We spray small orchards and terraced plots for growers, with our own crews, and every broken part comes out of our pocket. Please design us a folding four-rotor spray drone that carries 10 litres. We'd build about 400 a year. It should be a middle-priced machine: no luxury, but not one that we throw away after a season.

Two of them must stand side by side in a van, so folded it has to fit an 850 mm square and stay under 600 mm high. One person unfolds it without tools. Take-off mass with a full tank stays below 30 kg, and it must hover for 0.16 hours (a good nine and a half minutes) with that full tank. A tank should be sprayed out within three minutes. Crews refill it and swap the battery pack many times a day, so neither job may mean taking a cover off.

Life is rough out there. It lands in stubble, so keep 50 mm clear under everything that it carries. It gets put down hard, sometimes one side first; reckon with three times its full weight. It works in dust, summer heat and its own spray, and is rinsed with a hose every evening. Blades, arms, motors and legs will get broken. Our workshop has hand tools and no electronics bench, so changing those must not need soldering.

**Design reasoning**

## What the work asks of the structure

I budget 15.9 kg with battery and empty tank, so 25.9 kg at take-off. A piece-by-piece estimate comes to 27.9 kg, so I size for 28 kg: 275 N, or 69 N per rotor. For control in gusts each rotor could reach 147 N, 2.1 times its hover share; the speed cap that its blades need holds it to 115 N, 1.7 times. The higher figure sizes the arms. The landing case is 3 × 274.7 = 824 N, on four legs or on the two of one side.

## Staying up for 0.16 hours

| Propeller | Hover with full tank | Verdict |
|---|---|---|
| 600 mm | 3,800 W × 762/600 × 0.16 h = 772 Wh, as power goes with 1/diameter | more than a 710 Wh pack holds |
| 762 mm | 3,800 W × 0.16 h = 608 Wh | 86% of a 710 Wh pack |

Rotors on a 1,400 mm diagonal stand 990 mm apart, which leaves 228 mm between the discs.

Each propeller asks 2.45 N m at 3,200 rpm in the hover and 5.4 N m at 4,700 rpm for 147 N. A direct-drive outrunner, 0.08 N m per ampere, gives 2.8 N m continuously (35 A) and 6.4 N m briefly (80 A). It needs no reducer. Its bell is also a fan, drawing air past the controller and through the windings.

## Where the arms fold

| Fold | Result |
|---|---|
| Sideways, hinge 200 mm from the centre | pod noses reach 438 mm out, so 877 mm across; the tubes run into the body |
| Downwards | a drive of about 1.2 kg pulls with 3.8 N m while the user locks it; the pod's nose hangs 450 − 320 − 70 = 60 mm over the floor |
| Sideways, hinge 380 mm out | arms lie round the body like a pinwheel |

I take the last. The outer arm is 320 mm long, turns 135 degrees about a vertical pin and stays where it is put. The blades fold side by side and lie round the body too.

The arms are 35 × 1.5 mm carbon tube. At the root clamp's edge the moment is 147 N × 524 mm = 77 N m, and 77,000/1,268 mm³ = 61 MPa. A 25 mm tube of the same wall would see 125 MPa and bend 2.9 times as far.

## Locking an arm by hand

The hinge must carry 147 N × 0.32 m = 47 N m. A toggle latch across the 40 mm barrel would put 1.2 kN on one hook, which also stands out to catch hoses. Instead a sleeve slides over the closed joint and screws onto an M44 × 1.5 thread. It encloses the joint all round and draws the end faces together. The price is six turns per arm.

## Holding the blades

I estimate a pull of 3.8 kN per blade at 4,700 rpm. Nylon alone is a poor eye for that, so each blade is moulded over a 4 mm aluminium tang: 3,800/((18 − 9) × 4) = 106 MPa. Rotation flings the blades straight, so nobody has to lock them.

## Body, pack and tank

Two 2 mm plates, 44 mm apart, take the arm roots as a push and pull. Carbon laminate would save about 0.34 kg (274 cm³ × 1.25 g/cm³). I choose 7075 sheet for its price and accept the mass.

The pack lies on a tray between the legs, and the tank hangs below it. The pack comes out forwards, over a 10 mm lip, after two straps and two plugs. The tank's 80 mm mouth leans aft, clear of the canopy, and is open from above with the arms straight. The liquid sits about 20 mm aft of centre, so emptying the tank moves the balance by only 10 × 20/26 = 8 mm.

The legs splay by 30 degrees and the tray ties them together. One side first, each leg takes 412 N at 215 mm from its socket's mouth: 89 N m on 375 mm³ is 236 MPa. That is close to the yield of 6061, about 275 MPa, so the legs are 7075, which yields at about 500.

With bonded legs, one bent leg would cost the whole side, so bolts alone hold them in their sockets and tees. A landing pushes the legs home. Even if all 824 N pulled at one leg, the edges of its bolt holes would bear 824/(2 × 1.5 × 4) = 69 MPa.

## Pieces and how they are made

| Piece | Material | Process | What it asks of the shape |
|---|---|---|---|
| Canopy, lower shell | ASA | thermoforming | draft, rounded edges, holes drilled afterwards |
| Body plates, controller deck | 7075 | laser | flat, plain holes |
| Tube clamps | 6063 | extrusion | one section for both halves, at root and pod |
| Hinge halves | 7075 | turning, milling | round about the arm's axis |
| Lock sleeve | 6061 | turning, milling | thread relief |
| Motor pod, leg socket | A380 | die casting, 1,600 of each a year | even walls, draft, seats machined |
| Pod cover, battery tray, tank cradle | 5052 | laser, bending where needed | one thickness |
| Motor base, bell | 6061 | turning, milling | bearing seats, vanes |
| Flux ring; shaft | mild steel; stainless 303 | turning; shaft ground | plain rings and steps |
| Propeller hub | 7075 | milling | pockets from above and below |
| Blades | PA6-GF30 over 7075 tang | injection moulding | two hands, tang held by pins |
| Legs; skids | 7075; 6061 | sawn tube | cross holes only |
| Skid tees; skid caps | PA6-GF30; EPDM | moulding | draft |
| Tank | HDPE | rotational moulding | 3 mm wall, large radii |

Bought: arm tubes, motor kits, 6001 bearings, speed controllers, avionics, pack, pump, flow sensor, nozzles and fasteners.

## Leads and hoses

Each arm's power pair and throttle lead run inside the tube. They cross the open hinge in a sleeved bow between chamfered bores and have plugs at both ends. Hoses are 8 mm with push-in fittings. Two of them run under the rear arms to one nozzle beneath each pod, 892 mm apart. Two 05 tips pass about 4 L/min at 3 bar.

## Building and repairing it

Motors, drives and arms are built on the bench. Legs, board, tray and tank go onto the lower plate, then the arms slide in through the shell's seals and the upper plate closes their clamps. Dowels through clamp and tube set each rotor upright, so a new arm needs no alignment.

Two hub screws and two blade bolts free both blades of a propeller. For a drive, the pod's cover comes off first, by five screws, to reach the plugs; then four clamp screws let it go. Two bolts release a skid with its tees, and two more then free either leg. A whole arm is slower: canopy off, then 28 screws to lift the upper plate.

## Against the brief

- **Folded size:** met, about 730 × 725 mm and 543 mm high.
- **Take-off mass under 30 kg:** not shown yet. Both estimates, 25.9 and 27.9 kg, lie below, the higher by only 7%; to be weighed.
- **0.16 h hover:** met by calculation with a new pack, which has 14% left; one that has aged by 15% misses it. To be flown. Would the buyer retire packs at 608/(0.9 × 710) = 95% of their capacity, so that a tenth is left on landing, or carry a larger, heavier one?
- **Tank out in three minutes:** 2.5 minutes by rating. The pump has no reserve, so this is to be tested.
- **No tools to unfold; refill and pack swap without removing covers:** met.
- **50 mm clearance:** met, 59 mm under the pump.
- **Hard landing:** the leg tubes hold by calculation. Nose first, a skid's free end takes 412 N at 300 mm from its tee: 330 MPa, which bends 6061, so the skids need 7075 too. The 2 mm plate takes up to 412 × 0.238 = 98 N m from each leg, which has to be worked out. Both, the sockets' M3 screws and the nylon tees are to be tested.
- **Spray, dust and hosing:** bearings are sealed, speed controllers potted, and the pods drain, but the fans draw spray over the drives' open power plugs, which must be sealed; all to be tested.
- **Summer heat:** open. The hover asks 2.45 of the motors' 2.8 N m, 88%; how hot they, the pack and the avionics under the canopy get has to be worked out and measured.
- **More than one season:** no proof so far. The life of blade eyes, hinges and bearings has to be worked out, then tried in an endurance run.
- **Repair without soldering:** met as long as spare arms and motors are stocked with their leads and plugs on; they then plug in. A bent leg is changed singly, as only bolts hold it; their strength is to be tested. A broken socket takes longer, since its screws are reached from inside the body, and a broken tee means a new skid, to which it is bonded.
- **Middle price, 400 a year:** not costed; to be done before release.

Weak spots, none of them settled:

- Nothing senses an open lock. I estimate that an unlocked hinge bears 100 N at the pod: enough to hover, too little for full thrust. Each lock must get a switch that bars the start until its sleeve is home, yet stops no motor in flight; that costs a lead per arm and a flight controller with a socket to spare.
- I expect warm, wet blades to flutter from about 5,000 rpm, close above 4,700. This needs a test. The speed controllers cap the rotors at 4,150 rpm. They are bought with that setting, spares too, as the workshop has no electronics bench; 147 × (4,150/4,700)² = 115 N has to prove enough in gusts.
- At 147 N each, all four motors would draw 288 A. The pack is rated for 16 Ah × 15 = 240 A and its slow fuse for 200 A. The speed cap lowers the draw to 288 × (4,150/4,700)³ = 198 A, or 198 × 44.4/42 = 209 A once the pack has sunk to 42 V; how long the fuse bears that is to be checked.
- The arms have no fuses of their own. A short could set one alight, so each needs a fuse at the board; a rating has to be worked out that passes the 80 A of a motor picking up speed, as a fuse that blows in flight brings the drone down.
- The tees stand 1 mm over the floor. On hard ground the skids bend until they touch, and they will wear, each at the cost of a skid. They need replaceable soles.

Not yet in the model that follows:

- **Holding up its release:** lock switches, arm fuses, stronger skids, sealed power plugs, the buyer's answer on the pack.
- **Not holding it up:** soles for the tees.

design.py (build123d, millimetres) builds the pieces and their assembly, and ends with product, the parts list, where each made piece names the folder of its shop programs. Its other words: bodies: what moves as one, the first standing still; joins: how the copies of a body hold; joints: a tree, each at 0 in the pose drawn; stops: copies that meet at the end of a range; order: each copy with the way it comes from, and how far; show: about six seconds of the product at work; carries: the load of its use; yearly: how many are made in a year; spec: the ratings, loads, sizes and flows of such a product; drives: what moves each axis; tools: tool points with their payload; balances: it walks, flies, swims or balances; harnesses: wires and cables with their ends, holds and runs, cut to length. Part 1 of 3:

FILE: design.py
"""Folding four-rotor spray drone, 10 litres, standing folded on its skids."""
from functools import cache
from math import acos, atan2, cos, degrees, hypot, radians, sin, sqrt, tan

from build123d import *


# ---- Axes
ARM_Z = 450  # arm axes over the floor
HINGE_R, OUTER_L = 380, 320  # centre to hinge, hinge to rotor
PIVOT_OFF, FOLD = 14, 135
ARM_ANGLES = (45, 135, 225, 315)
FOLDED = (135, 132, 135, 135)  # how far each arm stands folded
HEADINGS = (110, 214, 278, 8)  # the way each pair of stowed blades points
STOWED = ((-1, 2), (-3, 2), (-2, 1), (-3, 1))  # left and right blade off that heading

# ---- Screw holes
CLEAR = {3: 3.4, 4: 4.5, 5: 5.5}
PITCH = {3: 0.5, 4: 0.7, 5: 0.8}
EDGE = 0.5  # lead-in chamfers
PIN_PRESS = 0.02  # the seats of ISO 2338 m6 pins are reamed so much under size

# ---- Arm tubes: stock roll-wrapped carbon tube, which its supplier cuts and drills
TUBE_D, TUBE_WALL = 35, 1.5
TUBE_ROOT, TUBE_SHORT = 126, 44  # the inner tube starts here; the outer ends this far short of the rotor
SOCKET_FLOOR, SOCKET_D = 24, 35.1  # from the hinge's split; 0.05 bond line
INNER_TUBE_L = HINGE_R - SOCKET_FLOOR - TUBE_ROOT
OUTER_TUBE_L = OUTER_L - SOCKET_FLOOR - TUBE_SHORT
RIVET_D, RIVET_HEAD, RIVET_HOLE = 3.2, 6.5, 3.3  # a blind rivet backs up each bond
BUNDLE_D, BUNG_L, BUNG_RIM = 9, 8, 1.5  # a grommet in each open tube end grips the leads and keeps spray out

# ---- Hinge and lock sleeve
HINGE_D, BARREL_D, WIRE_BORE = 40, 38, 20
MOUTH, MOUTH_ARC = 1.5, 240  # the chamfer over which the leads leave each half
FIXED_L, MOVING_L, COLLAR_L = 70, 80, 15
KNUCKLE_R, TONGUE_W, KNUCKLE_PLAY = 5, 12, 0.1  # bears 100 N on the pod of an unlocked arm
SHIM_D, SHIM_BORE, SHIM_T = 9.6, 5.4, 0.5  # one on each side of the tongue
SLOT_W = TONGUE_W + 2 * SHIM_T + KNUCKLE_PLAY
SLOT_L = 14.5  # its floor stops the folded arm
PIN_D, PIN_L = 5, 22  # ISO 8748 coiled pin, 5.4 when free: about 2.2 N m of friction keep a folded arm in place
LOCK_D, LOCK_PITCH, LOCK_FROM, LOCK_TO = 44, 1.5, 16, 26  # M44 x 1.5
FIXED_RIVET, MOVING_RIVET = 55, 73
SLEEVE_D, SLEEVE_L, SLEEVE_TAIL_D, SLEEVE_GRIP_L = 50, 47, 46, 34
SLEEVE_PLAY, SLEEVE_LIP, SLEEVE_THREAD, SLEEVE_RELIEF = 0.1, 7, 9, 3
FLUTES, FLUTE_D, FLUTE_DEPTH = 10, 13, 0.8
RING_CORD, RING_GROOVE_D, RING_GROOVE_W = 1.5, 40.4, 2  # O-ring 38 x 1.5
RING_AT = SLEEVE_L - SLEEVE_LIP / 2
SLEEVE_BACK = MOVING_RIVET - RIVET_HEAD / 2 - SLEEVE_L  # drawn back against the rivet's head
SLEEVE_TRAVEL = SLEEVE_BACK + SLEEVE_L - SLEEVE_LIP - COLLAR_L

# ---- Tube clamps, cut from one extrusion
CLAMP_L, CLAMP_W, CLAMP_H, CLAMP_GAP = 48, 50, 22, 0.5
CLAMP_POST, CLAMP_WALL, CLAMP_PITCH = 7, 2.5, (36, 43)
CLAMP_AT = TUBE_ROOT + 2 + CLAMP_L / 2
TAP_DEPTH, DRILL_DEPTH = 7.5, 9.5
CLAMP_KEEL, DOWEL_D, DOWEL_HOLE = 10, 4, 4.05  # a dowel in each keel takes the shear into plate or pod
DOWEL_SEAT = DOWEL_D - PIN_PRESS
CAP_DOWEL_L, SADDLE_DOWEL_L = 8, 6  # the cap's also enters the tube, and so sets its roll and its length

PLATE_HALF, PLATE_CORNER, PLATE_T = 144, 177, 2
PLATE_OUT = CLAMP_H + PLATE_T
SPACER_D, SPACER_L, SPACER_FAR, SPACER_SIDE = 6, 2 * CLAMP_H, 136, 60
SPACERS = [(a * SPACER_SIDE, b * SPACER_FAR) for b in (1, -1) for a in (1, -1)] + [(a * SPACER_FAR, b * SPACER_SIDE) for a in (1, -1) for b in (1, -1)]
HATCH, DECK_SIZE, DECK_X, DECK_Y = (150, 156, 12), (176, 64), 82, 26  # the board lifts out once the screwed deck is off
DECK_POSTS = [(a * DECK_X, b * DECK_Y) for a in (-1, 1) for b in (1, -1)]
BOARD_HALF, BOARD_T, POST_L, LEAD_PAD, LEAD_BORE = 54, 2, 13, (-42, 11), 7
POSTS = [(a * 16, b * 47) for b in (1, -1) for a in (1, -1)]
FLOOR_GROMMETS, FLOOR_HOLE = [(112, 30), (112, -30)], 10
LEAD_Y, LEAD_Z, LEAD_HOLE = 22, -4, 15  # the battery leads leave the front wall
SADDLE_HOLES, SADDLE_SCREW, SADDLE_TAP = [(-98, LEAD_Y), (-98, -LEAD_Y)], 7, 5  # saddles, screwed by blind holes, take the pull on them

# ---- Canopy and lower shell, heights over the arm axes
SKIN, SKIN_R, SKIN_DRAFT = 1.5, 6, 3
CANOPY_HALF, CANOPY_CORNER, CANOPY_TAIL, CANOPY_RIM, CANOPY_TOP = 159, 194, 5, 24, 68  # the tail overhangs
WEDGE_FRONT, WEDGE_REAR = (-78, 61), (163, 111)
CHEEK_SLOPE, BROW_SLOPE, NOSE_LEAN = 7, 12, 24
BROW_CORNER, CHEEK_CORNER = (-148, 100), (-83, 155)
CREASE_R, CREASE_DEPTH = 5, 1.7
SHELL_IN, SHELL_RIM = 5, 29  # the shell's rim follows the canopy's, so far inside it
SHELL_WALLS = {0: CANOPY_HALF + CANOPY_TAIL, 45: CANOPY_CORNER + CANOPY_TAIL, 90: CANOPY_HALF, 135: CANOPY_CORNER, 180: CANOPY_HALF - 1}  # the nose leans in
GASKET = 5  # sponge strip round the shell's rim, which the canopy squeezes by 30%
SEAL_HOLE, SOCKET_HOLE, HEAD_HOLE = 40, 50, 7.5
CLINCH_HOLE = 4.2  # self-clinching nut M3
SEAL_WASHER, SEAL_SQUEEZE = (7, 2.8, 1), 0.2  # captive on each canopy screw, it spares the thin skin
BRACKET_W, BRACKET_T, BRACKET_FOOT, BRACKET_KNEE, BRACKET_H, CANOPY_SCREW_Z = 14, 1.5, 8, 9, 24, 42

# ---- Motor pod, about the rotor's axis
POD_HALF, POD_NOSE, POD_SHOULDER, POD_HIP = 54, 70, 52, -38
POD_NECK, POD_NECK_HALF, POD_TAIL = -61, 31, -99
POD_WALL, POD_DRAFT, POD_R, POD_EDGE = 2, 1.5, 12, 4
POD_ROOF = 3  # lies on the clamp and carries the motor
POD_TOP = CLAMP_H + POD_ROOF
POD_CLAMP = -TUBE_SHORT - 1 - CLAMP_L / 2
POD_RIB, POD_RIB_H, POD_RIB_R, POD_SPACER, COVER_T = 2, 8, 1.5, 61, 1.5
PHASE_AT = (-25, 25)  # the sleeved phase leads drop through the middle of a vent
ESC_X, ESC_SIZE, ESC_SCREWS = 38, (34, 78, 24), [(42, 33), (42, -33)]

# ---- Outrunner 8318, 120 rpm/V
MOTOR_D, MOTOR_TOP, MOTOR_CAP_D = 92, 42, 84
BASE_D, BASE_T, BASE_BOSS_D, BASE_PILOT_D, BASE_PILOT = 90, 2.5, 54, 34, 1.5
BASE_TOP, BASE_PCD, VENT_R, VENT_W, VENT_ARC = 28, 44, 35, 13, 44
STATOR_D, STATOR_BORE, STATOR_Z, STATOR_H, SLOTS = 83, 36, 9, 18, 36
STATOR_PIN, STATOR_PIN_L = 3, 8  # clocks the stator, with its leads over a vent
STATOR_PIN_SEAT = STATOR_PIN - PIN_PRESS
MAGNETS, MAGNET_T = 40, 2
FLUX_BORE, FLUX_Z, FLUX_TOP, FLUX_LEDGE = 88, 7, 33, 1  # the magnets stand on the ledge
BELL_SEAT, BELL_WEB, BELL_HUB_D = 3, 2.5, 34
VANES, VANE_T, VANE_Z, VANE_R = 8, 3, 31.5, 3.2  # the bell is a radial fan: it draws air through pod, base and windings
WINDOW_H, WINDOW_ARC, WINDOW_D, WINDOW_AT = 5, 18, 16, 45.5  # and throws it out under its closed top
PRELOAD_SPRING, PRELOAD_FREE = (16, 12.3, 2), 4  # its 60 N preload both bearings, and it takes up the scatter of their seats
BEARING_BORE, BEARING_D, BEARING_W, RACE_D = 12, 28, 8, 16  # 6001-2RS C3, sealed against the spray; RACE_D bears on the inner ring alone
JOURNAL_D = BEARING_BORE - 0.01  # g5, so that the inner rings follow the spring
SHAFT_HEAD_D, SHAFT_HEAD, RETAINER_T = 15, 2, 2
SHAFT_TAP, SHAFT_DRILL = 12, 15

# ---- Propeller, 762 mm
BLADE_PIVOT, BLADE_L, BLADE_T = 36, 345, 6.5
HUB_W, HUB_T, HUB_CAP_T, HUB_SCREW = 20, 8, 3, 12
ROOT_W, ROOT_T, ROOT_L, RIB_END = 22, 10, 13, 48  # the root runs on as a raised tab
TANG_W, TANG_T, TANG_END, TANG_END_W = 18, 4, RIB_END - 2, 16  # a moulded-in tang is the blade's eye: 3.8 kN at 4,700 rpm
TANG_KEYS, TANG_KEY_D, TANG_PIN, TANG_PIN_D, TANG_LAND_D = (13, 23, 33), 6, 41, 3, 10  # nylon flows through the keys; the mould holds it by eye and pin
BUSH_D, WASHER_D, WASHER_T = 9, 20, 0.5
WAVE_SPRING, WAVE_FREE = (13.8, 10.4, 2), 4.3  # its 60 N set the blade's friction, while the bolt comes tight on the bush
WAVE_SEAT_D, WAVE_SEAT = 14.2, 1.7
WAVE_GAP = WAVE_SPRING[2] - WAVE_SEAT
HUB_GAP = WAVE_GAP + ROOT_T + 2 * WASHER_T
HUB_BLOCK = BLADE_PIVOT - ROOT_W / 2 - 1  # half the block between the roots, which stops them
BLADE_STOP = degrees(acos(ROOT_W / 2 / hypot(BLADE_PIVOT - HUB_BLOCK, HUB_W / 2)) - atan2(HUB_W / 2, BLADE_PIVOT - HUB_BLOCK))
BLADE_LAND = 0.9  # at leading and trailing edge
BLADE_CAMBER, AEROFOIL = 0.03, [(0, 0), (0.04, 0.55), (0.11, 0.9), (0.22, 1), (0.45, 0.66), (0.72, 0.22), (1, 0)]  # thickness along the chord
BLADE_ROWS = [  # from the pivot, leading edge, trailing edge, thickness, pitch angle; about 12% thick and nose-heavy against flutter
    (ROOT_L, 10.5, 10.5, BLADE_T, 0), (28, 16, 21, BLADE_T, 7), (RIB_END, 20, 31, BLADE_T, 13), (72, 21, 35, BLADE_T, 15), (105, 22, 36, BLADE_T, 14),
    (150, 22, 35, BLADE_T, 12), (200, 21, 31, BLADE_T, 10), (250, 20, 27, 6, 8), (300, 17, 20, 4.6, 7), (332, 15, 15, 3.2, 6), (BLADE_L, 11, 12, 2, 6)]

# ---- Landing gear
LEG_D, LEG_WALL, LEG_X, SPLAY = 20, 1.5, 43, 30
LEG_BORE = LEG_D + 0.1  # sockets and tees are drilled out: the legs slide in, the skids get a bond line of 0.05
LEG_COLLAR_D, LEG_COLLAR_L, LUG_L, LUG_T, LUG_BOLT, LUG_SLIT = 26, 18, 21, 6, 16, 1.5  # a slit collar on each leg carries the tray
SKID_Y, SKID_L, SKID_Z = 340, 720, 14
PLUG_HEAD, PLUG_DEPTH = 5, 14  # the skid's rubber ends
TEE_D, TEE_L, TEE_H, TEE_FLOOR, TEE_BOLT, BOLT_BOSS = 26, 40, 44, 13, 32, 10
BOLT_GRIP = 28  # across the bosses of tee and socket
FOOT, FOOT_T, FOOT_SCREWS = (40, 36), 5, (29, 22)  # the leg socket's flange
CUP_FLOOR, CUP_L, CUP_BOLT = 13, 46, 35  # along the leg from the lower plate
LEG_SPAN = (ARM_Z - PLATE_OUT - SKID_Z) / cos(radians(SPLAY))
LEG_TOP_Y = SKID_Y - LEG_SPAN * sin(radians(SPLAY))
LEG_L = LEG_SPAN - TEE_FLOOR - CUP_FLOOR

# ---- Tray, battery and tank
SHEET_T, BEND_R = 2, 2.5
TRAY_Z, TRAY_HALF_W = 318, 145
TAB_L, TAB_BOLT, TAB_BOLT_X = 26, 15, LEG_X + LUG_BOLT  # one flange a side, across both legs
TRAY_CORNER = SKID_Y - (TRAY_Z - SKID_Z) * tan(radians(SPLAY)) - LEG_COLLAR_D / 2 / cos(radians(SPLAY))
TRAY_BOLT = (TRAY_Z - SKID_Z) / cos(radians(SPLAY)) + LEG_COLLAR_D / 2 * tan(radians(SPLAY)) - TAB_BOLT  # up the leg from the skid
BATTERY, BATTERY_X, BAY_PLAY = (224, 163, 90), -10, 1
BACK_H, LIP_H, GUIDE_H = 36, 10, 14  # the pack is lifted in over the front lip; the back wall stops it and keeps splashes off it
BACK_W, GUIDE_W, GUIDE_AT = 158, 14, 102
MAT, MAT_Y = (210, 12, 2), 73
STRAPS_X, STRAP_W, STRAP_T = (BATTERY_X - 52, BATTERY_X + 52), 20, 1.2
PAD, PAD_GAP = (150, 16, 8), 5.5  # foam, squeezed by a third; it takes up the scatter of the tank
PAD_Y = 100
TANK_TOP, TANK_H, TANK_WALL, TANK_R = TRAY_Z - SHEET_T - PAD_GAP, 196, 3, 14  # 10 litres stand under the filler's lower lip
TANK_FRONT, TANK_HALF, TANK_KEEL, TANK_HEEL = -132, 126, 46, 70
TANK_LEAN, TANK_FRONT_LEAN, TANK_BEVEL, TANK_RAKE, TANK_WAIST, TANK_TAPER = 4, 9, 25, 36, 100, 24
NECK_X, NECK_Z, NECK_TILT = 197, -30, 22  # the neck leans aft from a sloping shoulder, its mouth clear of the canopy
NECK_D, NECK_H, NECK_R, FILLER_D, NECK_PITCH = 88, 31, 4, 80, 6
RIDGE_Z, RIDGE_H, RIDGE_TIP, RIDGE_TURNS, CAP_PLAY = 17, 1.5, 1.2, 1.5, 0.3  # the neck's moulded thread
DRAIN_X, DRAIN_D = -58, 16
CRADLE_HALF, CRADLE_BAND, CRADLE_BOLT = 81, 32, (72, 138)
PANEL_H, PANEL_FROM, PANEL_TO = 10, 22, 140  # a raised panel on each side stands between the cradle's bands, and holds the tank fore and aft
PANEL_R, PANEL_ROOT_R, PANEL_DRAFT, PANEL_SLOPE = 6, 1.5, 3, 45
PANEL_HALF = CRADLE_HALF - CRADLE_BAND - PANEL_ROOT_R
PUMP_STUDS = [(a * 18, b * 30) for a in (1, -1) for b in (1, -1)]
PUMP_Z, PUMP_AXIS, PUMP_HEAD_X, PUMP_PORT = TANK_TOP - TANK_H - SHEET_T, 28, 56, 42

# ---- Spray line: flow sensor and tee behind the tray, and a nozzle under each rear rotor
HOSE_D, METER_Y, METER_Z, METER_OFF, METER_STUDS = 8, -5, 15, 19, [(22, 13), (-22, 13)]
NOZZLE_DROP, NOZZLE_FLANGE, NOZZLE_SCREWS, NOZZLE_INLET = 105, (26, 7), 18, (22, 16)

# ---- Avionics
FC, FC_PAD = (72, 46, 17), (66, 40, 3)
GNSS_X, GNSS_D, GNSS_H = 116, 54, 15
PMU_Y, PMU = -120, (40, 30, 12)
RADIO_X, RADIO = -112, (32, 46, 12)
AERIALS, AERIAL_HOLE, AERIAL_L, AERIAL_STUD = [(-80, 129), (-80, -129)], 6.5, 70, 9  # a dipole hangs under each side of the body
TIE_H = 6


# ======== Sketches and bodies that several pieces share
UP = (Align.CENTER, Align.CENTER, Align.MIN)
DOWN = (Align.CENTER, Align.CENTER, Align.MAX)


def polar(r, angle):
    return r * cos(radians(angle)), r * sin(radians(angle))


def grid(dx, dy, x=0, y=0):
    return [(x + a * dx / 2, y + b * dy / 2) for a in (1, -1) for b in (1, -1)]


def turn_by(point, angle):
    c, s = polar(1, angle)
    return point[0] * c - point[1] * s, point[0] * s + point[1] * c


def half_section(points, axis="Z"):
    """The face to revolve, from (radius, place along the axis) points."""
    return Face(Wire.make_polygon([(r, 0, a) if axis == "Z" else (a, r, 0) for r, a in points]))


def octagon(half, corner):
    cut = corner * sqrt(2) - half
    return [turn_by(p, a) for a in (0, 90, 180, 270) for p in ((half, cut), (cut, half))]


def tapped(d, depth, drilled):
    """A blind tapped hole going down from the origin, with its drill point."""
    core = (d - PITCH[d]) / 2
    return Solid.revolve(half_section([(0, 0), (d / 2, 0), (d / 2, -depth), (core, -depth), (core, -drilled), (0, -drilled - 0.6 * core)]), 360, Axis.Z)


def rod(d, start, way, length):
    return Solid.make_cylinder(d / 2, length, Plane(start, z_dir=way))


def facet(point, heading, rise):
    """A plane through point whose outward normal points to heading, rise degrees over the level."""
    return Plane(point, z_dir=(*polar(cos(radians(rise)), heading), sin(radians(rise))))


def both_sides(planes):
    return planes + [Plane((p.origin.X, -p.origin.Y, p.origin.Z), z_dir=(p.z_dir.X, -p.z_dir.Y, p.z_dir.Z)) for p in planes]


def faceted(planes, radius, inset=0):
    """The body inside the planes, its edges rounded; inset gives the room inside a wall."""
    core = Solid.make_box(1200, 1200, 1200, Plane((-600, -600, -600)))
    for plane in planes:
        core = core.split(plane.offset(-radius), Keep.BOTTOM)
    return core.offset_3d([], radius - inset, kind=Kind.ARC)


def bent_section(line, t, r):
    """The section of a sheet whose middle follows line, with bends of inside radius r."""
    ways = [(Vector(b) - Vector(a)).normalized() for a, b in zip(line, line[1:])]
    pairs = list(zip([ways[0]] + ways, ways + [ways[-1]]))
    mitres = [Vector(-(u + v).Y, (u + v).X) * (t / 2 / (1 + u.dot(v))) for u, v in pairs]
    left, right = ([Vector(p) + m * side for p, m in zip(line, mitres)] for side in (1, -1))
    face = Face(Wire.make_polygon(right + left[::-1]))
    for (u, v), a, b in list(zip(pairs, left, right))[1:-1]:
        for corner, inside in ((a, u.cross(v).Z > 0), (b, u.cross(v).Z < 0)):
            face = face.fillet_2d(r if inside else r + t, [face.vertices().sort_by_distance(corner)[0]])
    return Plane.YZ * face


CLAMP_HOLES = [turn_by(p, a) for a in ARM_ANGLES for p in grid(*CLAMP_PITCH, CLAMP_AT)]
LEG_TOPS = [(LEG_X, LEG_TOP_Y), (-LEG_X, LEG_TOP_Y), (-LEG_X, -LEG_TOP_Y), (LEG_X, -LEG_TOP_Y)]
FOOT_HOLES = [p for top in LEG_TOPS for p in grid(*FOOT_SCREWS, *top)]
MOTOR_HOLES = [polar(BASE_PCD / 2, a) for a in (45, 135, 225, 315)]
POD_CLAMP_HOLES = grid(*CLAMP_PITCH, POD_CLAMP)
ROOT_DOWELS = [polar(CLAMP_AT, a) for a in ARM_ANGLES]
FLOOR_SCREWS = CLAMP_HOLES + POSTS + DECK_POSTS + SADDLE_HOLES  # their heads bear on the plate, in holes of the shell
NOZZLE_HOLES = grid(NOZZLE_SCREWS, NOZZLE_SCREWS)


# ======== Body
@cache
def canopy_body(inset):
    """The canopy's outside, or its inside; it runs on below the rim."""
    front, rear = Vector(*WEDGE_FRONT, CANOPY_TOP), Vector(*WEDGE_REAR, CANOPY_TOP)
    along = (rear - front).normalized()
    cheek = facet(front, degrees(atan2(along.Y, along.X)) + 90, 90 - CHEEK_SLOPE)
    brow = facet(front, 180, 90 - BROW_SLOPE)
    a, b = (Axis((*p, 0), (0, 0, 1)).intersect(plane) - front for p, plane in ((CHEEK_CORNER, cheek), (BROW_CORNER, brow)))
    walls = [facet((*polar(far, angle), CANOPY_RIM), angle, SKIN_DRAFT) for far, angle in ((CANOPY_CORNER + CANOPY_TAIL, 45), (CANOPY_HALF, 90), (CANOPY_CORNER, 135))]
    middle = [facet(front, 0, 90), brow, facet((CANOPY_HALF + CANOPY_TAIL, 0, CANOPY_RIM), 0, SKIN_DRAFT), facet((-CANOPY_HALF, 0, CANOPY_RIM), 180, NOSE_LEAN), facet((0, 0, 0), 0, -90)]
    body = faceted(middle + both_sides([cheek, Plane(front, z_dir=a.cross(b))] + walls), SKIN_R, inset)
    crease = rod(2 * (CREASE_R + inset), front - along * 30 + (0, 0, CREASE_R - CREASE_DEPTH), along, 300)
    return body.cut(crease, crease.mirror(Plane.XZ))


def canopy_screw_seat(x, side):
    return facet((x, side * (CANOPY_HALF - (CANOPY_SCREW_Z - CANOPY_RIM) * tan(radians(SKIN_DRAFT))), CANOPY_SCREW_Z), 90 * side, SKIN_DRAFT)


CANOPY_SEATS = [canopy_screw_seat(x, 1 if y > 0 else -1) for x, y in SPACERS[:4]]


def make_canopy():
    with BuildPart() as canopy:
        add(canopy_body(0))
        add(canopy_body(SKIN), mode=Mode.SUBTRACT)
        split(bisect_by=Plane.XY.offset(CANOPY_RIM))
        add([rod(CLEAR[3], s.offset(1).origin, -s.z_dir, 5) for s in CANOPY_SEATS], mode=Mode.SUBTRACT)
    return canopy.part


def shell_wall(angle):
    return SHELL_WALLS[min(angle, 360 - angle)] - SHELL_IN


@cache
def shell_body(inset):
    """The lower shell's outside, or its inside; it runs on above the rim."""
    walls = [facet((*polar(shell_wall(a), a), SHELL_RIM), a, -SKIN_DRAFT) for a in range(0, 360, 45)]
    return faceted(walls + [facet((0, 0, -PLATE_OUT - SKIN), 0, -90), facet((0, 0, SHELL_RIM + 20), 0, 90)], SKIN_R, inset)


def shell_port(angle, side, z):
    """The middle of a hole in the lower shell's wall, facing out."""
    return facet((*turn_by((shell_wall(angle) - SKIN / 2 - (SHELL_RIM - z) * tan(radians(SKIN_DRAFT)), side), angle), z), angle, -SKIN_DRAFT)


ARM_PORTS = [shell_port(a, 0, 0) for a in ARM_ANGLES]
LEAD_PORTS = [shell_port(180, y, LEAD_Z) for y in (-LEAD_Y, LEAD_Y)]
FLOOR_HOLES = [(SPACERS, CLEAR[3]), (FLOOR_GROMMETS, FLOOR_HOLE), (AERIALS, AERIAL_HOLE)]  # through both plate and shell
SHELL_HOLES = FLOOR_HOLES + [(LEG_TOPS, SOCKET_HOLE), (FLOOR_SCREWS, HEAD_HOLE)]


def make_lower_shell():
    with BuildPart() as shell:
        add(shell_body(0))
        add(shell_body(SKIN), mode=Mode.SUBTRACT)
        split(bisect_by=Plane.XY.offset(SHELL_RIM), keep=Keep.BOTTOM)
        for ports, d in ((ARM_PORTS, SEAL_HOLE), (LEAD_PORTS, LEAD_HOLE)):
            add([rod(d, p.offset(2).origin, -p.z_dir, 4) for p in ports], mode=Mode.SUBTRACT)
        with BuildSketch(Plane.XY.offset(-PLATE_OUT)):
            for places, d in SHELL_HOLES:
                with Locations(places):
                    Circle(d / 2)
        extrude(amount=2 * SKIN, both=True, mode=Mode.SUBTRACT)
    return shell.part


def plate_outline():
    with BuildSketch() as outline:
        Polygon(octagon(PLATE_HALF, PLATE_CORNER), align=None)
        fillet(outline.vertices(), 4)
    return outline.sketch


def make_lower_plate():
    with BuildPart() as plate:
        extrude(plate_outline(), amount=PLATE_T)
        for places, d in FLOOR_HOLES + [(FOOT_HOLES + FLOOR_SCREWS, CLEAR[3]), (ROOT_DOWELS, DOWEL_HOLE)]:
            with Locations(places):
                Hole(d / 2)
    return plate.part


def make_upper_plate():
    with BuildPart() as plate:
        extrude(plate_outline(), amount=PLATE_T)
        with BuildSketch():
            RectangleRounded(*HATCH)
        extrude(amount=PLATE_T, mode=Mode.SUBTRACT)
        for places, d in ((CLAMP_HOLES + SPACERS + DECK_POSTS, CLEAR[3]), (AERIALS, AERIAL_HOLE), (ROOT_DOWELS, DOWEL_HOLE)):
            with Locations(places):
                Hole(d / 2)
    return plate.part


def make_controller_deck():
    with BuildPart() as deck:
        with BuildSketch():
            RectangleRounded(*DECK_SIZE, 6)
        extrude(amount=PLATE_T)
        with Locations(DECK_POSTS):
            Hole(CLEAR[3] / 2)
    return deck.part


def clamp_section():
    """Half a ring on a keel, between two posts; the tube's axis is the origin."""
    with BuildSketch(Plane.YZ) as section:
        Circle(TUBE_D / 2 + CLAMP_WALL)
        with GridLocations(CLAMP_W - CLAMP_POST, 0, 2, 1):
            Rectangle(CLAMP_POST, 2 * CLAMP_H)
        Rectangle(CLAMP_W, 26)
        Rectangle(CLAMP_KEEL, 2 * CLAMP_H)
        Circle(TUBE_D / 2, mode=Mode.SUBTRACT)
        with Locations((0, -CLAMP_GAP)):
            Rectangle(2 * CLAMP_W, CLAMP_W, align=(Align.CENTER, Align.MIN), mode=Mode.SUBTRACT)
        fillet(section.vertices(), EDGE)
    return section.sketch


def make_clamp_saddle():
    with BuildPart() as saddle:
        extrude(clamp_section(), amount=CLAMP_L / 2, both=True)
        Hole(DOWEL_SEAT / 2)
        with Locations(Pos(0, 0, -CLAMP_GAP), Pos(0, 0, -CLAMP_H) * Rot(180, 0, 0)):
            with GridLocations(*CLAMP_PITCH, 2, 2):
                add(tapped(3, TAP_DEPTH, DRILL_DEPTH), mode=Mode.SUBTRACT)
    return saddle.part


def make_clamp_cap():
    with BuildPart() as cap:
        extrude(clamp_section(), amount=CLAMP_L / 2, both=True)
        Hole(DOWEL_SEAT / 2)
        with GridLocations(*CLAMP_PITCH, 2, 2):
            Hole(CLEAR[3] / 2)
    return cap.part


SPACER_OUTSIDE = [(SPACER_D / 2 - 0.3, SPACER_L), (SPACER_D / 2, SPACER_L - 0.3), (SPACER_D / 2, 0.3), (SPACER_D / 2 - 0.3, 0)]


def make_spacer():
    with BuildPart() as spacer:
        revolve(half_section([(0, SPACER_L), *SPACER_OUTSIDE, (0, 0)]), Axis.Z)
        with Locations(Pos(0, 0, SPACER_L), Rot(180, 0, 0)):
            add(tapped(3, TAP_DEPTH, DRILL_DEPTH), mode=Mode.SUBTRACT)
    return spacer.part


BRACKET_SEAT = canopy_screw_seat(0, 1).offset(-SKIN - BRACKET_T / 2).origin - (0, SPACER_FAR, PLATE_OUT)
BRACKET_LINE = [(-BRACKET_FOOT, BRACKET_T / 2), (BRACKET_FOOT, BRACKET_T / 2)] + [(BRACKET_SEAT.Y + (BRACKET_SEAT.Z - z) * tan(radians(SKIN_DRAFT)), z) for z in (BRACKET_KNEE, BRACKET_H)]


def make_canopy_bracket():
    out = canopy_screw_seat(0, 1).z_dir
    with BuildPart() as bracket:
        extrude(bent_section(BRACKET_LINE, BRACKET_T, BEND_R), amount=BRACKET_W / 2, both=True)
        Hole(CLEAR[3] / 2)
        add(rod(CLINCH_HOLE, BRACKET_SEAT + out * 2, -out, 4), mode=Mode.SUBTRACT)
    return bracket.part


def make_distribution_board():
    with BuildPart() as board:
        with BuildSketch():
            Polygon(octagon(BOARD_HALF, BOARD_HALF), align=None)
            with Locations(POSTS):
                Circle(1.6, mode=Mode.SUBTRACT)
            with Locations(LEAD_PAD, (LEAD_PAD[0], -LEAD_PAD[1])):
                Circle(LEAD_BORE / 2, mode=Mode.SUBTRACT)
        extrude(amount=BOARD_T)
    return board.part


# ======== Arm
def arm_tube(length, rivet_at, dowel_at):
    with BuildPart() as tube:
        with BuildSketch(Plane.YZ):
            Circle(TUBE_D / 2)
            Circle(TUBE_D / 2 - TUBE_WALL, mode=Mode.SUBTRACT)
        extrude(amount=length)
        for x, d in ((rivet_at, RIVET_HOLE), (dowel_at, DOWEL_HOLE)):
            with Locations((x, 0)):
                Cylinder(d / 2, TUBE_D, align=UP, mode=Mode.SUBTRACT)
    return tube.part


def make_inner_tube():
    return arm_tube(INNER_TUBE_L, HINGE_R - FIXED_RIVET - TUBE_ROOT, CLAMP_AT - TUBE_ROOT)


def make_outer_tube():
    return arm_tube(OUTER_TUBE_L, MOVING_RIVET - SOCKET_FLOOR, OUTER_L + POD_CLAMP - SOCKET_FLOOR)


def socket_bore(mouth, way):
    """The tube's socket from its mouth inward; way is the side of the split on which it lies."""
    r = SOCKET_D / 2
    return [(r + 0.4, way * mouth), (r, way * (mouth - 0.4)), (r, way * SOCKET_FLOOR), (r - 2, way * SOCKET_FLOOR), (WIRE_BORE / 2, way * (SOCKET_FLOOR - 9))]


FIXED_NOSE = [(HINGE_D / 2, KNUCKLE_R), (HINGE_D / 2, -LOCK_FROM), (LOCK_D / 2 - 1, -LOCK_FROM), (LOCK_D / 2, -LOCK_FROM - 1), (LOCK_D / 2, 1 - LOCK_TO)]
FIXED_TAIL = [(HINGE_D / 2 - EDGE, -FIXED_L), (HINGE_D / 2, EDGE - FIXED_L), (HINGE_D / 2, -LOCK_TO), (LOCK_D / 2 - 1, -LOCK_TO)]
MOVING_NOSE = [(HINGE_D / 2, -KNUCKLE_R), (HINGE_D / 2, COLLAR_L)]
MOVING_TAIL = [(BARREL_D / 2 - EDGE, MOVING_L), (BARREL_D / 2, MOVING_L - 1.5), (BARREL_D / 2, COLLAR_L)]


def knuckle_outline(way):
    """A hinge half seen from above: all on its own side of the split, and the knuckle round the pin."""
    with BuildSketch() as outline:
        with Locations((way * MOVING_L, 0)):
            Rectangle(2 * MOVING_L, SLEEVE_D)
        with Locations((0, -PIVOT_OFF)):
            Circle(KNUCKLE_R)
    return outline.sketch


MOUTH_R = WIRE_BORE / 2 - MOUTH
MOUTH_ENDS = [polar(MOUTH_R, 90 + way * MOUTH_ARC / 2) for way in (-1, 1)]


def mouth_chamfer(way):
    """What the chamfer takes off the wire bore of the half on that side; it runs out before the knuckle."""
    deep = 2 * MOUTH
    arc = Solid.revolve(half_section([(MOUTH_R, -deep), (MOUTH_R + deep, 0), (MOUTH_R, 0)]), MOUTH_ARC, Axis.Z).rotate(Axis.Z, 90 - MOUTH_ARC / 2)
    ends = [Solid.make_cone(0, deep, deep, Plane((*p, -deep))) for p in MOUTH_ENDS]
    return [Rot(0, -90 * way, 0) * part for part in (arc, *ends)]


def make_fixed_hinge_half():
    with BuildPart() as half:
        revolve(half_section(FIXED_NOSE + FIXED_TAIL[::-1] + socket_bore(FIXED_L, -1) + [(WIRE_BORE / 2, KNUCKLE_R + 1)], "X"), Axis.X)
        extrude(knuckle_outline(-1), amount=SLEEVE_D, both=True, mode=Mode.INTERSECT)
        add(mouth_chamfer(-1), mode=Mode.SUBTRACT)
        with Locations((0, -PIVOT_OFF)):
            Box(2 * SLOT_L, HINGE_D / 2, SLOT_W, mode=Mode.SUBTRACT)
            Hole(PIN_D / 2)
        with Locations((-FIXED_RIVET, 0)):
            Cylinder(RIVET_HOLE / 2, HINGE_D, align=UP, mode=Mode.SUBTRACT)
    return half.part


def lug_room():
    """What the fixed half's lugs sweep as the arm folds."""
    with BuildSketch() as room:
        with Locations(Pos(0, -PIVOT_OFF) * Rot(0, 0, FOLD - 180) * Pos(10, 0)):
            SlotCenterToCenter(20, 2 * (KNUCKLE_R + KNUCKLE_PLAY))
    return room.sketch


def make_moving_hinge_half():
    with BuildPart() as half:
        revolve(half_section(MOVING_NOSE + MOVING_TAIL[::-1] + socket_bore(MOVING_L, 1) + [(WIRE_BORE / 2, -KNUCKLE_R - 1)], "X"), Axis.X)
        extrude(knuckle_outline(1), amount=SLEEVE_D, both=True, mode=Mode.INTERSECT)
        add(mouth_chamfer(1), mode=Mode.SUBTRACT)
        for way in (1, -1):
            extrude(Pos(0, 0, way * TONGUE_W / 2) * lug_room(), amount=way * HINGE_D, mode=Mode.SUBTRACT)
        with Locations((0, -PIVOT_OFF)):
            Hole(PIN_D / 2)
        with Locations((MOVING_RIVET, 0)):
            Cylinder(RIVET_HOLE / 2, HINGE_D, align=UP, mode=Mode.SUBTRACT)
    return half.part


def washer(outside, bore, thickness):
    with BuildPart() as part:
        Cylinder(outside / 2, thickness, align=UP)
        Hole(bore / 2)
    return part.part


def make_hinge_shim():
    return washer(SHIM_D, SHIM_BORE, SHIM_T)


SLEEVE_BORE, LIP_BORE = HINGE_D + SLEEVE_PLAY, BARREL_D + 2 * SLEEVE_PLAY
SLEEVE_FRONT = [(SLEEVE_D / 2 - 1, 0), (SLEEVE_D / 2, 1), (SLEEVE_D / 2, SLEEVE_GRIP_L - 2)]
SLEEVE_TAIL = [(SLEEVE_TAIL_D / 2 - 1, SLEEVE_L), (SLEEVE_TAIL_D / 2, SLEEVE_L - 1), (SLEEVE_TAIL_D / 2, SLEEVE_GRIP_L)]
SLEEVE_STEP = SLEEVE_THREAD + SLEEVE_RELIEF
SLEEVE_INSIDE = [(SLEEVE_BORE / 2 + EDGE, SLEEVE_STEP), (SLEEVE_BORE / 2, SLEEVE_STEP + EDGE), (SLEEVE_BORE / 2, SLEEVE_L - SLEEVE_LIP), (LIP_BORE / 2, SLEEVE_L - SLEEVE_LIP), (LIP_BORE / 2, SLEEVE_L)]
RELIEF_D = LOCK_D + 0.4
FLUTE_AT = (SLEEVE_D + FLUTE_D) / 2 - FLUTE_DEPTH


def make_lock_sleeve():
    thread = [(LOCK_D / 2, 0), (LOCK_D / 2, SLEEVE_THREAD), (RELIEF_D / 2, SLEEVE_THREAD), (RELIEF_D / 2, SLEEVE_STEP)]
    with BuildPart() as sleeve:
        revolve(half_section(thread + SLEEVE_INSIDE + SLEEVE_TAIL + SLEEVE_FRONT[::-1]), Axis.Z)
        with Locations((0, 0, RING_AT)):
            Cylinder(RING_GROOVE_D / 2, RING_GROOVE_W, mode=Mode.SUBTRACT)
        with PolarLocations(FLUTE_AT, FLUTES):
            Cylinder(FLUTE_D / 2, SLEEVE_L, align=UP, mode=Mode.SUBTRACT)
    return sleeve.part


# ======== Pod
def pod_outline(inset=0):
    side = [(POD_SHOULDER, POD_HALF), (POD_HIP, POD_HALF), (POD_NECK, POD_NECK_HALF), (POD_TAIL, POD_NECK_HALF)]
    with BuildSketch() as outline:
        with BuildLine():
            Polyline(side + [(x, -y) for x, y in side[::-1]])
            ThreePointArc((POD_SHOULDER, -POD_HALF), (POD_NOSE, 0), side[0])
        make_face()
        fillet([v for v in outline.vertices() if v.X > POD_TAIL + 1], POD_R)
        fillet(outline.vertices().group_by(Axis.X)[0], POD_R / 2 + 1)
        if inset:
            offset(amount=-inset)
    return outline.sketch


@cache
def pod_body(inset):
    with BuildPart() as body:
        extrude(Pos(0, 0, -CLAMP_H) * pod_outline(inset), amount=CLAMP_H + POD_TOP - (POD_ROOF if inset else 0), taper=POD_DRAFT)
        fillet(body.faces().sort_by(Axis.Z)[-1].edges(), POD_EDGE - inset)
    return body.part


@cache
def pod_room():
    """The hollow of the pod: all but two ribs from the motor's seat to the walls, and the tube's way through the tail."""
    with BuildPart() as room:
        add(pod_body(POD_WALL))
        with BuildSketch(Plane.XY.offset(POD_TOP - POD_ROOF - POD_RIB_H)):
            with GridLocations(0, BASE_PILOT_D + 2 + POD_HALF, 1, 2):
                SlotOverall(POD_HALF, POD_RIB, rotation=90)
        extrude(amount=POD_RIB_H + 1, taper=-POD_DRAFT, mode=Mode.SUBTRACT)
        fillet(room.edges(Select.NEW), POD_RIB_R)
        r = TUBE_D / 2 + EDGE
        y, z = polar(r, 5)
        with BuildSketch(Plane.YZ.offset(POD_TAIL - 1)):
            with BuildLine():
                ThreePointArc((y, z), (0, r), (-y, z))
                Polyline((-y, z), (-y - 2, -CLAMP_H), (y + 2, -CLAMP_H), (y, z))
            make_face()
        extrude(amount=4 * POD_WALL)
    return room.part


POD_HOLES = [(POD_CLAMP_HOLES + ESC_SCREWS + [(POD_SPACER, 0)], CLEAR[3]), (MOTOR_HOLES, CLEAR[4]), ([(POD_CLAMP, 0)], DOWEL_HOLE), ([(0, 0)], BASE_PILOT_D)]


def make_motor_pod():
    with BuildPart() as pod:
        add(pod_body(0))
        add(pod_room(), mode=Mode.SUBTRACT)
        for places, d in POD_HOLES:
            with Locations(places):
                Cylinder(d / 2, POD_TOP, align=UP, mode=Mode.SUBTRACT)
        extrude(base_vents(), amount=POD_TOP, dir=(0, 0, 1), mode=Mode.SUBTRACT)  # under those of the motor
    return pod.part


def make_pod_cover():
    with BuildPart() as cover:
        extrude(pod_outline(), amount=COVER_T)
        with BuildSketch():
            with Locations((20, 0)), GridLocations(10, 40, 6, 2):
                SlotOverall(30, 6, rotation=90)  # drains, and lets air in past the controller's fins to the motor
            with Locations(POD_CLAMP_HOLES + [(POD_SPACER, 0)] + [(POD_CLAMP + x, y) for x, y in NOZZLE_HOLES]):
                Circle(CLEAR[3] / 2)
        extrude(amount=COVER_T, mode=Mode.SUBTRACT)
    return cover.part


# ======== Motor
SEAT_D = BEARING_D - 0.02  # N7; the rings go in with retaining compound, which holds them when the hub is hot
BASE_WAIST = BEARING_D - 4
HUB_D = STATOR_BORE - 0.06  # bond line
BASE_UPPER = [(HUB_D / 2 - EDGE, BASE_TOP), (HUB_D / 2, BASE_TOP - EDGE), (HUB_D / 2, STATOR_Z), (BASE_BOSS_D / 2, STATOR_Z), (BASE_BOSS_D / 2, BASE_T), (BASE_D / 2 - EDGE, BASE_T), (BASE_D / 2, BASE_T - EDGE), (BASE_D / 2, 0)]
BASE_LOWER = [(BASE_PILOT_D / 2 - 0.1 - EDGE, -BASE_PILOT), (BASE_PILOT_D / 2 - 0.1, EDGE - BASE_PILOT), (BASE_PILOT_D / 2 - 0.1, 0)]


def bearing_seat(mouth, way):
    return [(SEAT_D / 2 + EDGE, mouth), (SEAT_D / 2, mouth + way * EDGE), (SEAT_D / 2, mouth + way * BEARING_W), (BASE_WAIST / 2, mouth + way * BEARING_W)]


def base_vents():
    with BuildSketch() as vents:
        for middle in (45, 135, 225, 315):
            SlotArc(Edge.make_circle(VENT_R, start_angle=middle - VENT_ARC / 2, end_angle=middle + VENT_ARC / 2), VENT_W)
    return vents.sketch


def make_motor_base():
    with BuildPart() as base:
        revolve(half_section(BASE_UPPER + BASE_LOWER[::-1] + bearing_seat(-BASE_PILOT, 1) + bearing_seat(BASE_TOP, -1)[::-1]), Axis.Z)
        extrude(base_vents(), amount=BASE_T, both=True, mode=Mode.SUBTRACT)
        with Locations(MOTOR_HOLES):
            Hole(2)
        with Locations((BASE_PCD / 2, 0)):
            Hole(STATOR_PIN_SEAT / 2)
    return base.part


BELL_SEAT_D, BELL_BORE = FLUX_BORE - 0.03, JOURNAL_D - 0.04  # the ring is bonded, the ground shaft pressed into a reamed bore
BELL_TOP = [(MOTOR_CAP_D / 2 - 2, MOTOR_TOP), (MOTOR_CAP_D / 2, MOTOR_TOP - 1), (MOTOR_CAP_D / 2, FLUX_TOP + 1), (FLUX_BORE / 2 + 0.8, FLUX_TOP + 1)]
BELL_RIM = [(BELL_SEAT_D / 2 - 0.3, FLUX_TOP - BELL_SEAT), (BELL_SEAT_D / 2, FLUX_TOP - BELL_SEAT + EDGE), (BELL_SEAT_D / 2, FLUX_TOP), (FLUX_BORE / 2 + 0.8, FLUX_TOP)]
BELL_UNDER, BELL_CEILING = FLUX_TOP - BELL_SEAT, MOTOR_TOP - BELL_WEB
BELL_ROOM_D = MOTOR_CAP_D - 5


def fan_passage():
    """The room between two vanes, about +x."""
    with BuildSketch() as passage:
        with Locations((VANE_T / 2 / sin(radians(180 / VANES)), 0)):
            Polygon((0, 0), polar(MOTOR_D, -180 / VANES), polar(MOTOR_D, 180 / VANES), align=None)
        Circle(BELL_ROOM_D / 2 - EDGE, mode=Mode.INTERSECT)
        Circle(BELL_HUB_D / 2 + EDGE, mode=Mode.SUBTRACT)
        fillet(passage.vertices().filter_by(lambda v: abs(v.Y) > 1), VANE_R)
    return passage.sketch


def make_motor_bell():
    passage = fan_passage()
    with BuildPart() as bell:
        revolve(half_section([(BELL_BORE / 2, MOTOR_TOP - EDGE), (BELL_BORE / 2 + EDGE, MOTOR_TOP)] + BELL_TOP + BELL_RIM[::-1] + [(BELL_BORE / 2, BELL_UNDER)]), Axis.Z)
        with BuildSketch(Plane.XY.offset(VANE_Z)):  # room for the windings
            Circle(BELL_ROOM_D / 2)
            Circle(BELL_HUB_D / 2, mode=Mode.SUBTRACT)
        extrude(amount=-MOTOR_TOP, mode=Mode.SUBTRACT)
        with BuildSketch(Plane.XY.offset(BELL_CEILING)), PolarLocations(0, VANES):
            add(passage)
        extrude(amount=VANE_Z - BELL_CEILING, mode=Mode.SUBTRACT)
        with BuildSketch(Plane.XY.offset(BELL_CEILING)), PolarLocations(0, VANES):
            SlotArc(Edge.make_circle(WINDOW_AT, start_angle=90 - WINDOW_ARC / 2, end_angle=90 + WINDOW_ARC / 2), WINDOW_D)
        extrude(amount=-WINDOW_H, mode=Mode.SUBTRACT)
        with GridLocations(0, 2 * HUB_SCREW, 1, 2):
            Hole(2)
    return bell.part


def ring_section(bore, outside, z0, z1, edge=0.3):
    """A ring with its four edges broken: the outside from the top down, and the inside from the top down."""
    r, R = bore / 2, outside / 2
    return [(R - edge, z1), (R, z1 - edge), (R, z0 + edge), (R - edge, z0)], [(r + edge, z1), (r, z1 - edge), (r, z0 + edge), (r + edge, z0)]


def ring(outside, inside):
    with BuildPart() as part:
        revolve(half_section(outside + inside[::-1]), Axis.Z)
    return part.part


FLUX_OUTSIDE, FLUX_MOUTH = ring_section(FLUX_BORE, MOTOR_D, FLUX_Z, FLUX_TOP)
FLUX_RING = FLUX_OUTSIDE, FLUX_MOUTH[:2] + [(FLUX_BORE / 2, STATOR_Z)] + ring_section(FLUX_BORE - 2 * FLUX_LEDGE, MOTOR_D, FLUX_Z, STATOR_Z)[1]
RETAINER = ring_section(CLEAR[5], RACE_D - 0.5, -BASE_PILOT - RETAINER_T, -BASE_PILOT)
BLADE_BUSH = ring_section(5.1, BUSH_D - 0.1, -WAVE_SEAT, HUB_GAP)


def make_flux_ring():
    return ring(*FLUX_RING)


def make_shaft_retainer():
    return ring(*RETAINER)


SHAFT_END = -BASE_PILOT  # the retainer comes tight on the shaft's end
SHAFT_OUTSIDE = [(JOURNAL_D / 2 - EDGE, SHAFT_END), (JOURNAL_D / 2, SHAFT_END + 1), (JOURNAL_D / 2, MOTOR_TOP), (SHAFT_HEAD_D / 2 - 0.03, MOTOR_TOP), (SHAFT_HEAD_D / 2 - 0.03, MOTOR_TOP + SHAFT_HEAD - EDGE), (SHAFT_HEAD_D / 2 - 0.03 - EDGE, MOTOR_TOP + SHAFT_HEAD)]


def make_motor_shaft():
    with BuildPart() as shaft:
        revolve(half_section([(0, SHAFT_END), *SHAFT_OUTSIDE, (0, MOTOR_TOP + SHAFT_HEAD)]), Axis.Z)
        with Locations(Pos(0, 0, SHAFT_END) * Rot(180, 0, 0)):
            add(tapped(5, SHAFT_TAP, SHAFT_DRILL), mode=Mode.SUBTRACT)
    return shaft.part


# ======== Propeller
def hub_outline():
    with BuildSketch() as outline:
        SlotCenterToCenter(2 * BLADE_PIVOT, HUB_W, rotation=90)
    return outline.sketch


def make_propeller_hub():
    with BuildPart() as hub:
        extrude(hub_outline(), amount=HUB_T)
        Box(HUB_W, 2 * HUB_BLOCK, HUB_T + HUB_GAP, align=UP)
        Cylinder(SHAFT_HEAD_D / 2, SHAFT_HEAD + EDGE, align=UP, mode=Mode.SUBTRACT)  # pilot on the shaft's head
        with GridLocations(0, 2 * HUB_SCREW, 1, 2):
            Hole(CLEAR[4] / 2)
        with GridLocations(0, 2 * BLADE_PIVOT, 1, 2):
            Hole(2.5)
        with Locations((0, 0, HUB_T)), GridLocations(0, 2 * BLADE_PIVOT, 1, 2):
            Cylinder(WAVE_SEAT_D / 2, WAVE_SEAT, align=DOWN, mode=Mode.SUBTRACT)
    return hub.part


HUB_CAP_HOLES = ((HUB_SCREW, CLEAR[4]), (BLADE_PIVOT, 5.1))


def make_hub_cap():
    with BuildPart() as cap:
        extrude(hub_outline(), amount=HUB_CAP_T)
        for at, d in HUB_CAP_HOLES:
            with GridLocations(0, 2 * at, 1, 2):
                Hole(d / 2)
    return cap.part


def make_blade_bush():
    return ring(*BLADE_BUSH)


def make_blade_washer():
    return washer(WASHER_D, BUSH_D + 0.2, WASHER_T)


def blade_skin(x, lead, trail, thick, pitch, hand, side):
    """The upper (1) or lower (-1) side of a section, or its camber line (0); hand 1 leads toward +y and turns anticlockwise."""
    camber = BLADE_CAMBER * (lead + trail) * min(pitch / 6, 1)
    places = [(lead - u * (lead + trail), camber * (4 * u * (1 - u) - 0.8) + side * (BLADE_LAND + share * (thick - BLADE_LAND)) / 2) for u, share in AEROFOIL]
    return Edge.make_spline([Vector(x, hand * y, z + y * tan(radians(pitch))) for y, z in places], parameters=[u for u, _ in AEROFOIL])


def aerofoil(*row):
    upper, lower = blade_skin(*row, 1), blade_skin(*row, -1)
    return Wire([upper, Edge.make_line(upper @ 1, lower @ 1), lower, Edge.make_line(lower @ 0, upper @ 0)])


@cache
def blade_wing(hand):
    return Solid.make_loft([aerofoil(*row, hand) for row in BLADE_ROWS])


def tang_outline():
    with BuildSketch() as outline:
        Polygon((0, -TANG_W / 2), (TANG_END, -TANG_END_W / 2), (TANG_END, TANG_END_W / 2), (0, TANG_W / 2), align=None)
        fillet(outline.vertices().group_by(Axis.X)[-1], 3)
        Circle(TANG_W / 2)
        with Locations([(x, 0) for x in TANG_KEYS]):
            Circle(TANG_KEY_D / 2, mode=Mode.SUBTRACT)
    return outline.sketch


TANG_HOLES = ((0, BUSH_D), (TANG_PIN, TANG_PIN_D))


def make_blade_tang():
    with BuildPart() as tang:
        extrude(tang_outline(), amount=TANG_T / 2, both=True)
        for x, d in TANG_HOLES:
            with Locations((x, 0)):
                Hole(d / 2)
    return tang.part


@cache
def blade_body(hand):
    """The blade's outside, with the holes that the mould's pins leave over and under the tang."""
    with BuildPart() as part:
        with BuildSketch() as root:
            Circle(ROOT_W / 2)
            Rectangle(RIB_END, ROOT_W, align=(Align.MIN, Align.CENTER))
        for way in (1, -1):
            extrude(root.sketch, amount=way * ROOT_T / 2, taper=1)
        add(blade_wing(hand))
        add([rod(d, (x, 0, way * TANG_T / 2), (0, 0, way), ROOT_T) for x, d, way in ((0, TANG_LAND_D, 1), (0, TANG_LAND_D, -1), (TANG_PIN, TANG_PIN_D + 2, -1))], mode=Mode.SUBTRACT)
    return part.part


def blade(hand):
    with BuildPart() as part:
        add(blade_body(hand))
        extrude(tang_outline(), amount=TANG_T / 2, both=True, mode=Mode.SUBTRACT)
    return part.part


def make_blade_ccw():
    return blade(1)


def make_blade_cw():
    return blade(-1)


# ======== Landing gear
def gear_tube(length, holes):
    """A tube along z with cross holes: (height, direction)."""
    with BuildPart() as tube:
        with BuildSketch():
            Circle(LEG_D / 2)
            Circle(LEG_D / 2 - LEG_WALL, mode=Mode.SUBTRACT)
        extrude(amount=length)
        with Locations([Plane((0, 0, z), z_dir=way) for z, way in holes]):
            Cylinder(CLEAR[4] / 2, 2 * LEG_D, mode=Mode.SUBTRACT)
    return tube.part


LEG_HOLES = [(TEE_BOLT - TEE_FLOOR, (0, 1, 0)), (LEG_SPAN - CUP_BOLT - TEE_FLOOR, (1, 0, 0))]
SKID_HOLES = [(SKID_L / 2 + x, (0, 1, 0)) for x in (LEG_X, -LEG_X)]


def make_leg():
    return gear_tube(LEG_L, LEG_HOLES)


def make_skid():
    return gear_tube(SKID_L, SKID_HOLES)


def leg_collar_section():
    """A ring with a lug toward +x, whose back lies on the tray's flange."""
    with BuildSketch() as section:
        Circle(LEG_COLLAR_D / 2)
        with Locations((0, -LEG_COLLAR_D / 2)):
            Rectangle(LUG_L, LEG_COLLAR_D / 2 + LUG_T, align=Align.MIN)
        fillet(section.vertices().filter_by(lambda v: v.X > 1), 1)
        Circle(LEG_D / 2, mode=Mode.SUBTRACT)
    return section.sketch

def make_leg_collar():
    with BuildPart() as collar:
        extrude(leg_collar_section(), amount=LEG_COLLAR_L / 2, both=True)
        Box(LUG_L, LUG_SLIT, LEG_COLLAR_L, align=(Align.MIN, Align.CENTER, Align.CENTER), mode=Mode.SUBTRACT)
        add(rod(CLEAR[4], (LUG_BOLT, LUG_T, 0), (0, -1, 0), LEG_COLLAR_D), mode=Mode.SUBTRACT)
    return collar.part


def drafted_bore(start, way, length, draft=0.5):
    """A tube's seat as it is cored, with stock for the drill."""
    r = LEG_BORE / 2 - 0.7
    return Solid.make_cone(r, r + length * tan(radians(draft)), length, Plane(start, z_dir=way))


def leg_seat(floor, way):
    """The seat as it is drilled; the leg's rim stands where the drill's cone begins."""
    r = LEG_BORE / 2
    return Solid.revolve(half_section([(0, floor - way * 0.6 * r), (r, floor), (r, floor + way * CUP_L), (0, floor + way * CUP_L)]), 360, Axis.Z)


@cache
def tee_body():
    with BuildPart() as body:
        Cylinder(TEE_D / 2, TEE_L, rotation=(0, 90, 0))
        Cylinder(TEE_D / 2 - 0.2, TEE_H, align=UP)
        with Locations([Plane((0, 0, z), z_dir=(0, way, 0)) for z in (0, TEE_BOLT) for way in (1, -1)]):
            Cone(BOLT_BOSS / 2 + 1, BOLT_BOSS / 2, BOLT_GRIP / 2, align=UP)
    return body.part


def tee_cores(past=0):
    """The skid's bore from both ends, and the leg's socket, cored on below the ledge that the leg stands on."""
    skid = [drafted_bore((0, 0, 0), (way, 0, 0), TEE_L / 2 + past) for way in (1, -1)]
    throat = Solid.make_cone(LEG_D / 2 - 1.4, LEG_D / 2 - 1.2, TEE_FLOOR).cut(*skid)
    return skid + [drafted_bore((0, 0, TEE_FLOOR), (0, 0, 1), TEE_H - TEE_FLOOR + past).fuse(throat)]


def make_skid_tee():
    with BuildPart() as tee:
        add(tee_body())
        add(tee_cores(), mode=Mode.SUBTRACT)
        add([leg_seat(TEE_FLOOR, 1), rod(LEG_BORE, (-TEE_L, 0, 0), (1, 0, 0), 2 * TEE_L)], mode=Mode.SUBTRACT)
        add([rod(CLEAR[4], (0, -TEE_D, z), (0, 1, 0), 2 * TEE_D) for z in (0, TEE_BOLT)], mode=Mode.SUBTRACT)
    return tee.part


def cap_core(past=0):
    return Solid.make_cone(5.8, 5.8 + (PLUG_DEPTH + past) * tan(radians(1)), PLUG_DEPTH + past, Plane((0, 0, 0), z_dir=(0, 0, -1)))


def make_skid_cap():
    """A hollow ribbed plug for the skid's end, with a foot underneath."""
    r = LEG_D / 2 - LEG_WALL + 0.2
    ribs = [p for z in (-3, -8) for p in ((r, z), (r + 0.4, z - 1), (r, z - 3))]
    with BuildPart() as cap:
        with BuildSketch():
            Circle(LEG_D / 2)
            Rectangle(LEG_D / 2, SKID_Z, align=(Align.CENTER, Align.MAX))
        extrude(amount=PLUG_HEAD)
        revolve(half_section([(0, 0), (r, 0), *ribs, (r, 2 - PLUG_DEPTH), (r - 1, -PLUG_DEPTH), (0, -PLUG_DEPTH)]), Axis.Z)
        add(cap_core(), mode=Mode.SUBTRACT)
    return cap.part


FOOT_PLANE = Plane.XY.rotated((-SPLAY, 0, 0))  # the lower plate's underside, with the leg along -z


def foot_outline(draft):
    with BuildSketch() as outline:
        RectangleRounded(FOOT[0] - 2 * draft, FOOT[1] - 2 * draft, 8 - draft)
    return FOOT_PLANE * outline.face()


@cache
def socket_casting():
    with BuildPart() as casting:
        with Locations((0, 0, -CUP_L)):
            Cone(TEE_D / 2 - 0.3, TEE_D / 2 + 0.7, CUP_L + 10, align=UP)
        with BuildSketch(Plane.XY.offset(-CUP_BOLT - 6)):  # pads for the cross bolt
            RectangleRounded(BOLT_GRIP - 0.2, BOLT_BOSS - 1, 1)
        extrude(amount=CUP_BOLT + 12, taper=-1)
        split(bisect_by=FOOT_PLANE, keep=Keep.BOTTOM)
        drop = Pos(0, 0, -FOOT_T / cos(radians(SPLAY)))
        loft([foot_outline(0), drop * foot_outline(0.12)])
        add(drafted_bore((0, 0, -CUP_FLOOR), (0, 0, -1), CUP_L, 0.8), mode=Mode.SUBTRACT)
        core = Solid.make_cone(LEG_D / 2 - LEG_WALL, LEG_D / 2 - LEG_WALL - 1, 20, Plane((0, 0, -CUP_FLOOR)))
        add(core.split(FOOT_PLANE.offset(-3), Keep.BOTTOM), mode=Mode.SUBTRACT)
    return casting.part


def make_leg_socket():
    with BuildPart() as socket:
        add(socket_casting())
        add(leg_seat(-CUP_FLOOR, -1), mode=Mode.SUBTRACT)
        add(rod(CLEAR[4], (-TEE_D, 0, -CUP_BOLT), (1, 0, 0), 2 * TEE_D), mode=Mode.SUBTRACT)
        with Locations(FOOT_PLANE), GridLocations(*FOOT_SCREWS, 2, 2):
            Cylinder(1.5, FOOT_T, align=DOWN, mode=Mode.SUBTRACT)
    return socket.part


# ======== Tray and tank
TRAY_KNEE = (TRAY_CORNER - SHEET_T / 2 * tan(radians(45 - SPLAY / 2)), -SHEET_T / 2)
TRAY_TIP = (TRAY_KNEE[0] + TAB_L * sin(radians(SPLAY)), TRAY_KNEE[1] - TAB_L * cos(radians(SPLAY)))
TRAY_LINE = [(-TRAY_TIP[0], TRAY_TIP[1]), (-TRAY_KNEE[0], TRAY_KNEE[1]), TRAY_KNEE, TRAY_TIP]
TAB_HOLE = (TRAY_CORNER + TAB_BOLT * sin(radians(SPLAY)), -TAB_BOLT * cos(radians(SPLAY)))
CRADLE_HOLES = grid(2 * CRADLE_BOLT[0], 2 * CRADLE_BOLT[1])
BAY_X, BAY_Y = (size / 2 + BAY_PLAY - BEND_R for size in BATTERY[:2])  # half the flat floor under the pack
UPSTANDS = [  # the middle of its root, the way it leaves the floor, width, height
    *[(place, 90 if place[1] > 0 else 270, GUIDE_W, GUIDE_H) for place in grid(2 * GUIDE_AT, 2 * BAY_Y, BATTERY_X)],
    ((BATTERY_X - BAY_X, 0), 180, BACK_W, LIP_H), ((BATTERY_X + BAY_X, 0), 0, BACK_W, BACK_H)]
BACK_X = BATTERY_X + BAY_X + BEND_R + SHEET_T
METER_HOLES = [(METER_Y + y, METER_Z + z) for y, z in METER_STUDS]


def upstand_line(height):
    out = BEND_R + SHEET_T / 2
    return [(-1, -SHEET_T / 2), (out, -SHEET_T / 2), (out, height)]


def tray_outline(tab_end):
    """The tray from above without its upstands, its two flanges reaching tab_end."""
    with BuildSketch() as outline:
        Rectangle(2 * CRADLE_HALF, 2 * tab_end)
        with Locations((BATTERY_X, 0)):
            Rectangle(2 * BAY_X, 2 * BAY_Y)
        for way in (1, -1):
            with Locations((BATTERY_X, way * 34)), GridLocations(22, 0, 8, 1):
                SlotOverall(62, 13, rotation=way * 65, mode=Mode.SUBTRACT)
            with Locations([(x, way * (BATTERY[1] / 2 + 1)) for x in STRAPS_X]):
                SlotCenterToCenter(STRAP_W, 4, mode=Mode.SUBTRACT)
        with Locations(CRADLE_HOLES):
            Circle(CLEAR[4] / 2, mode=Mode.SUBTRACT)
    return outline.sketch
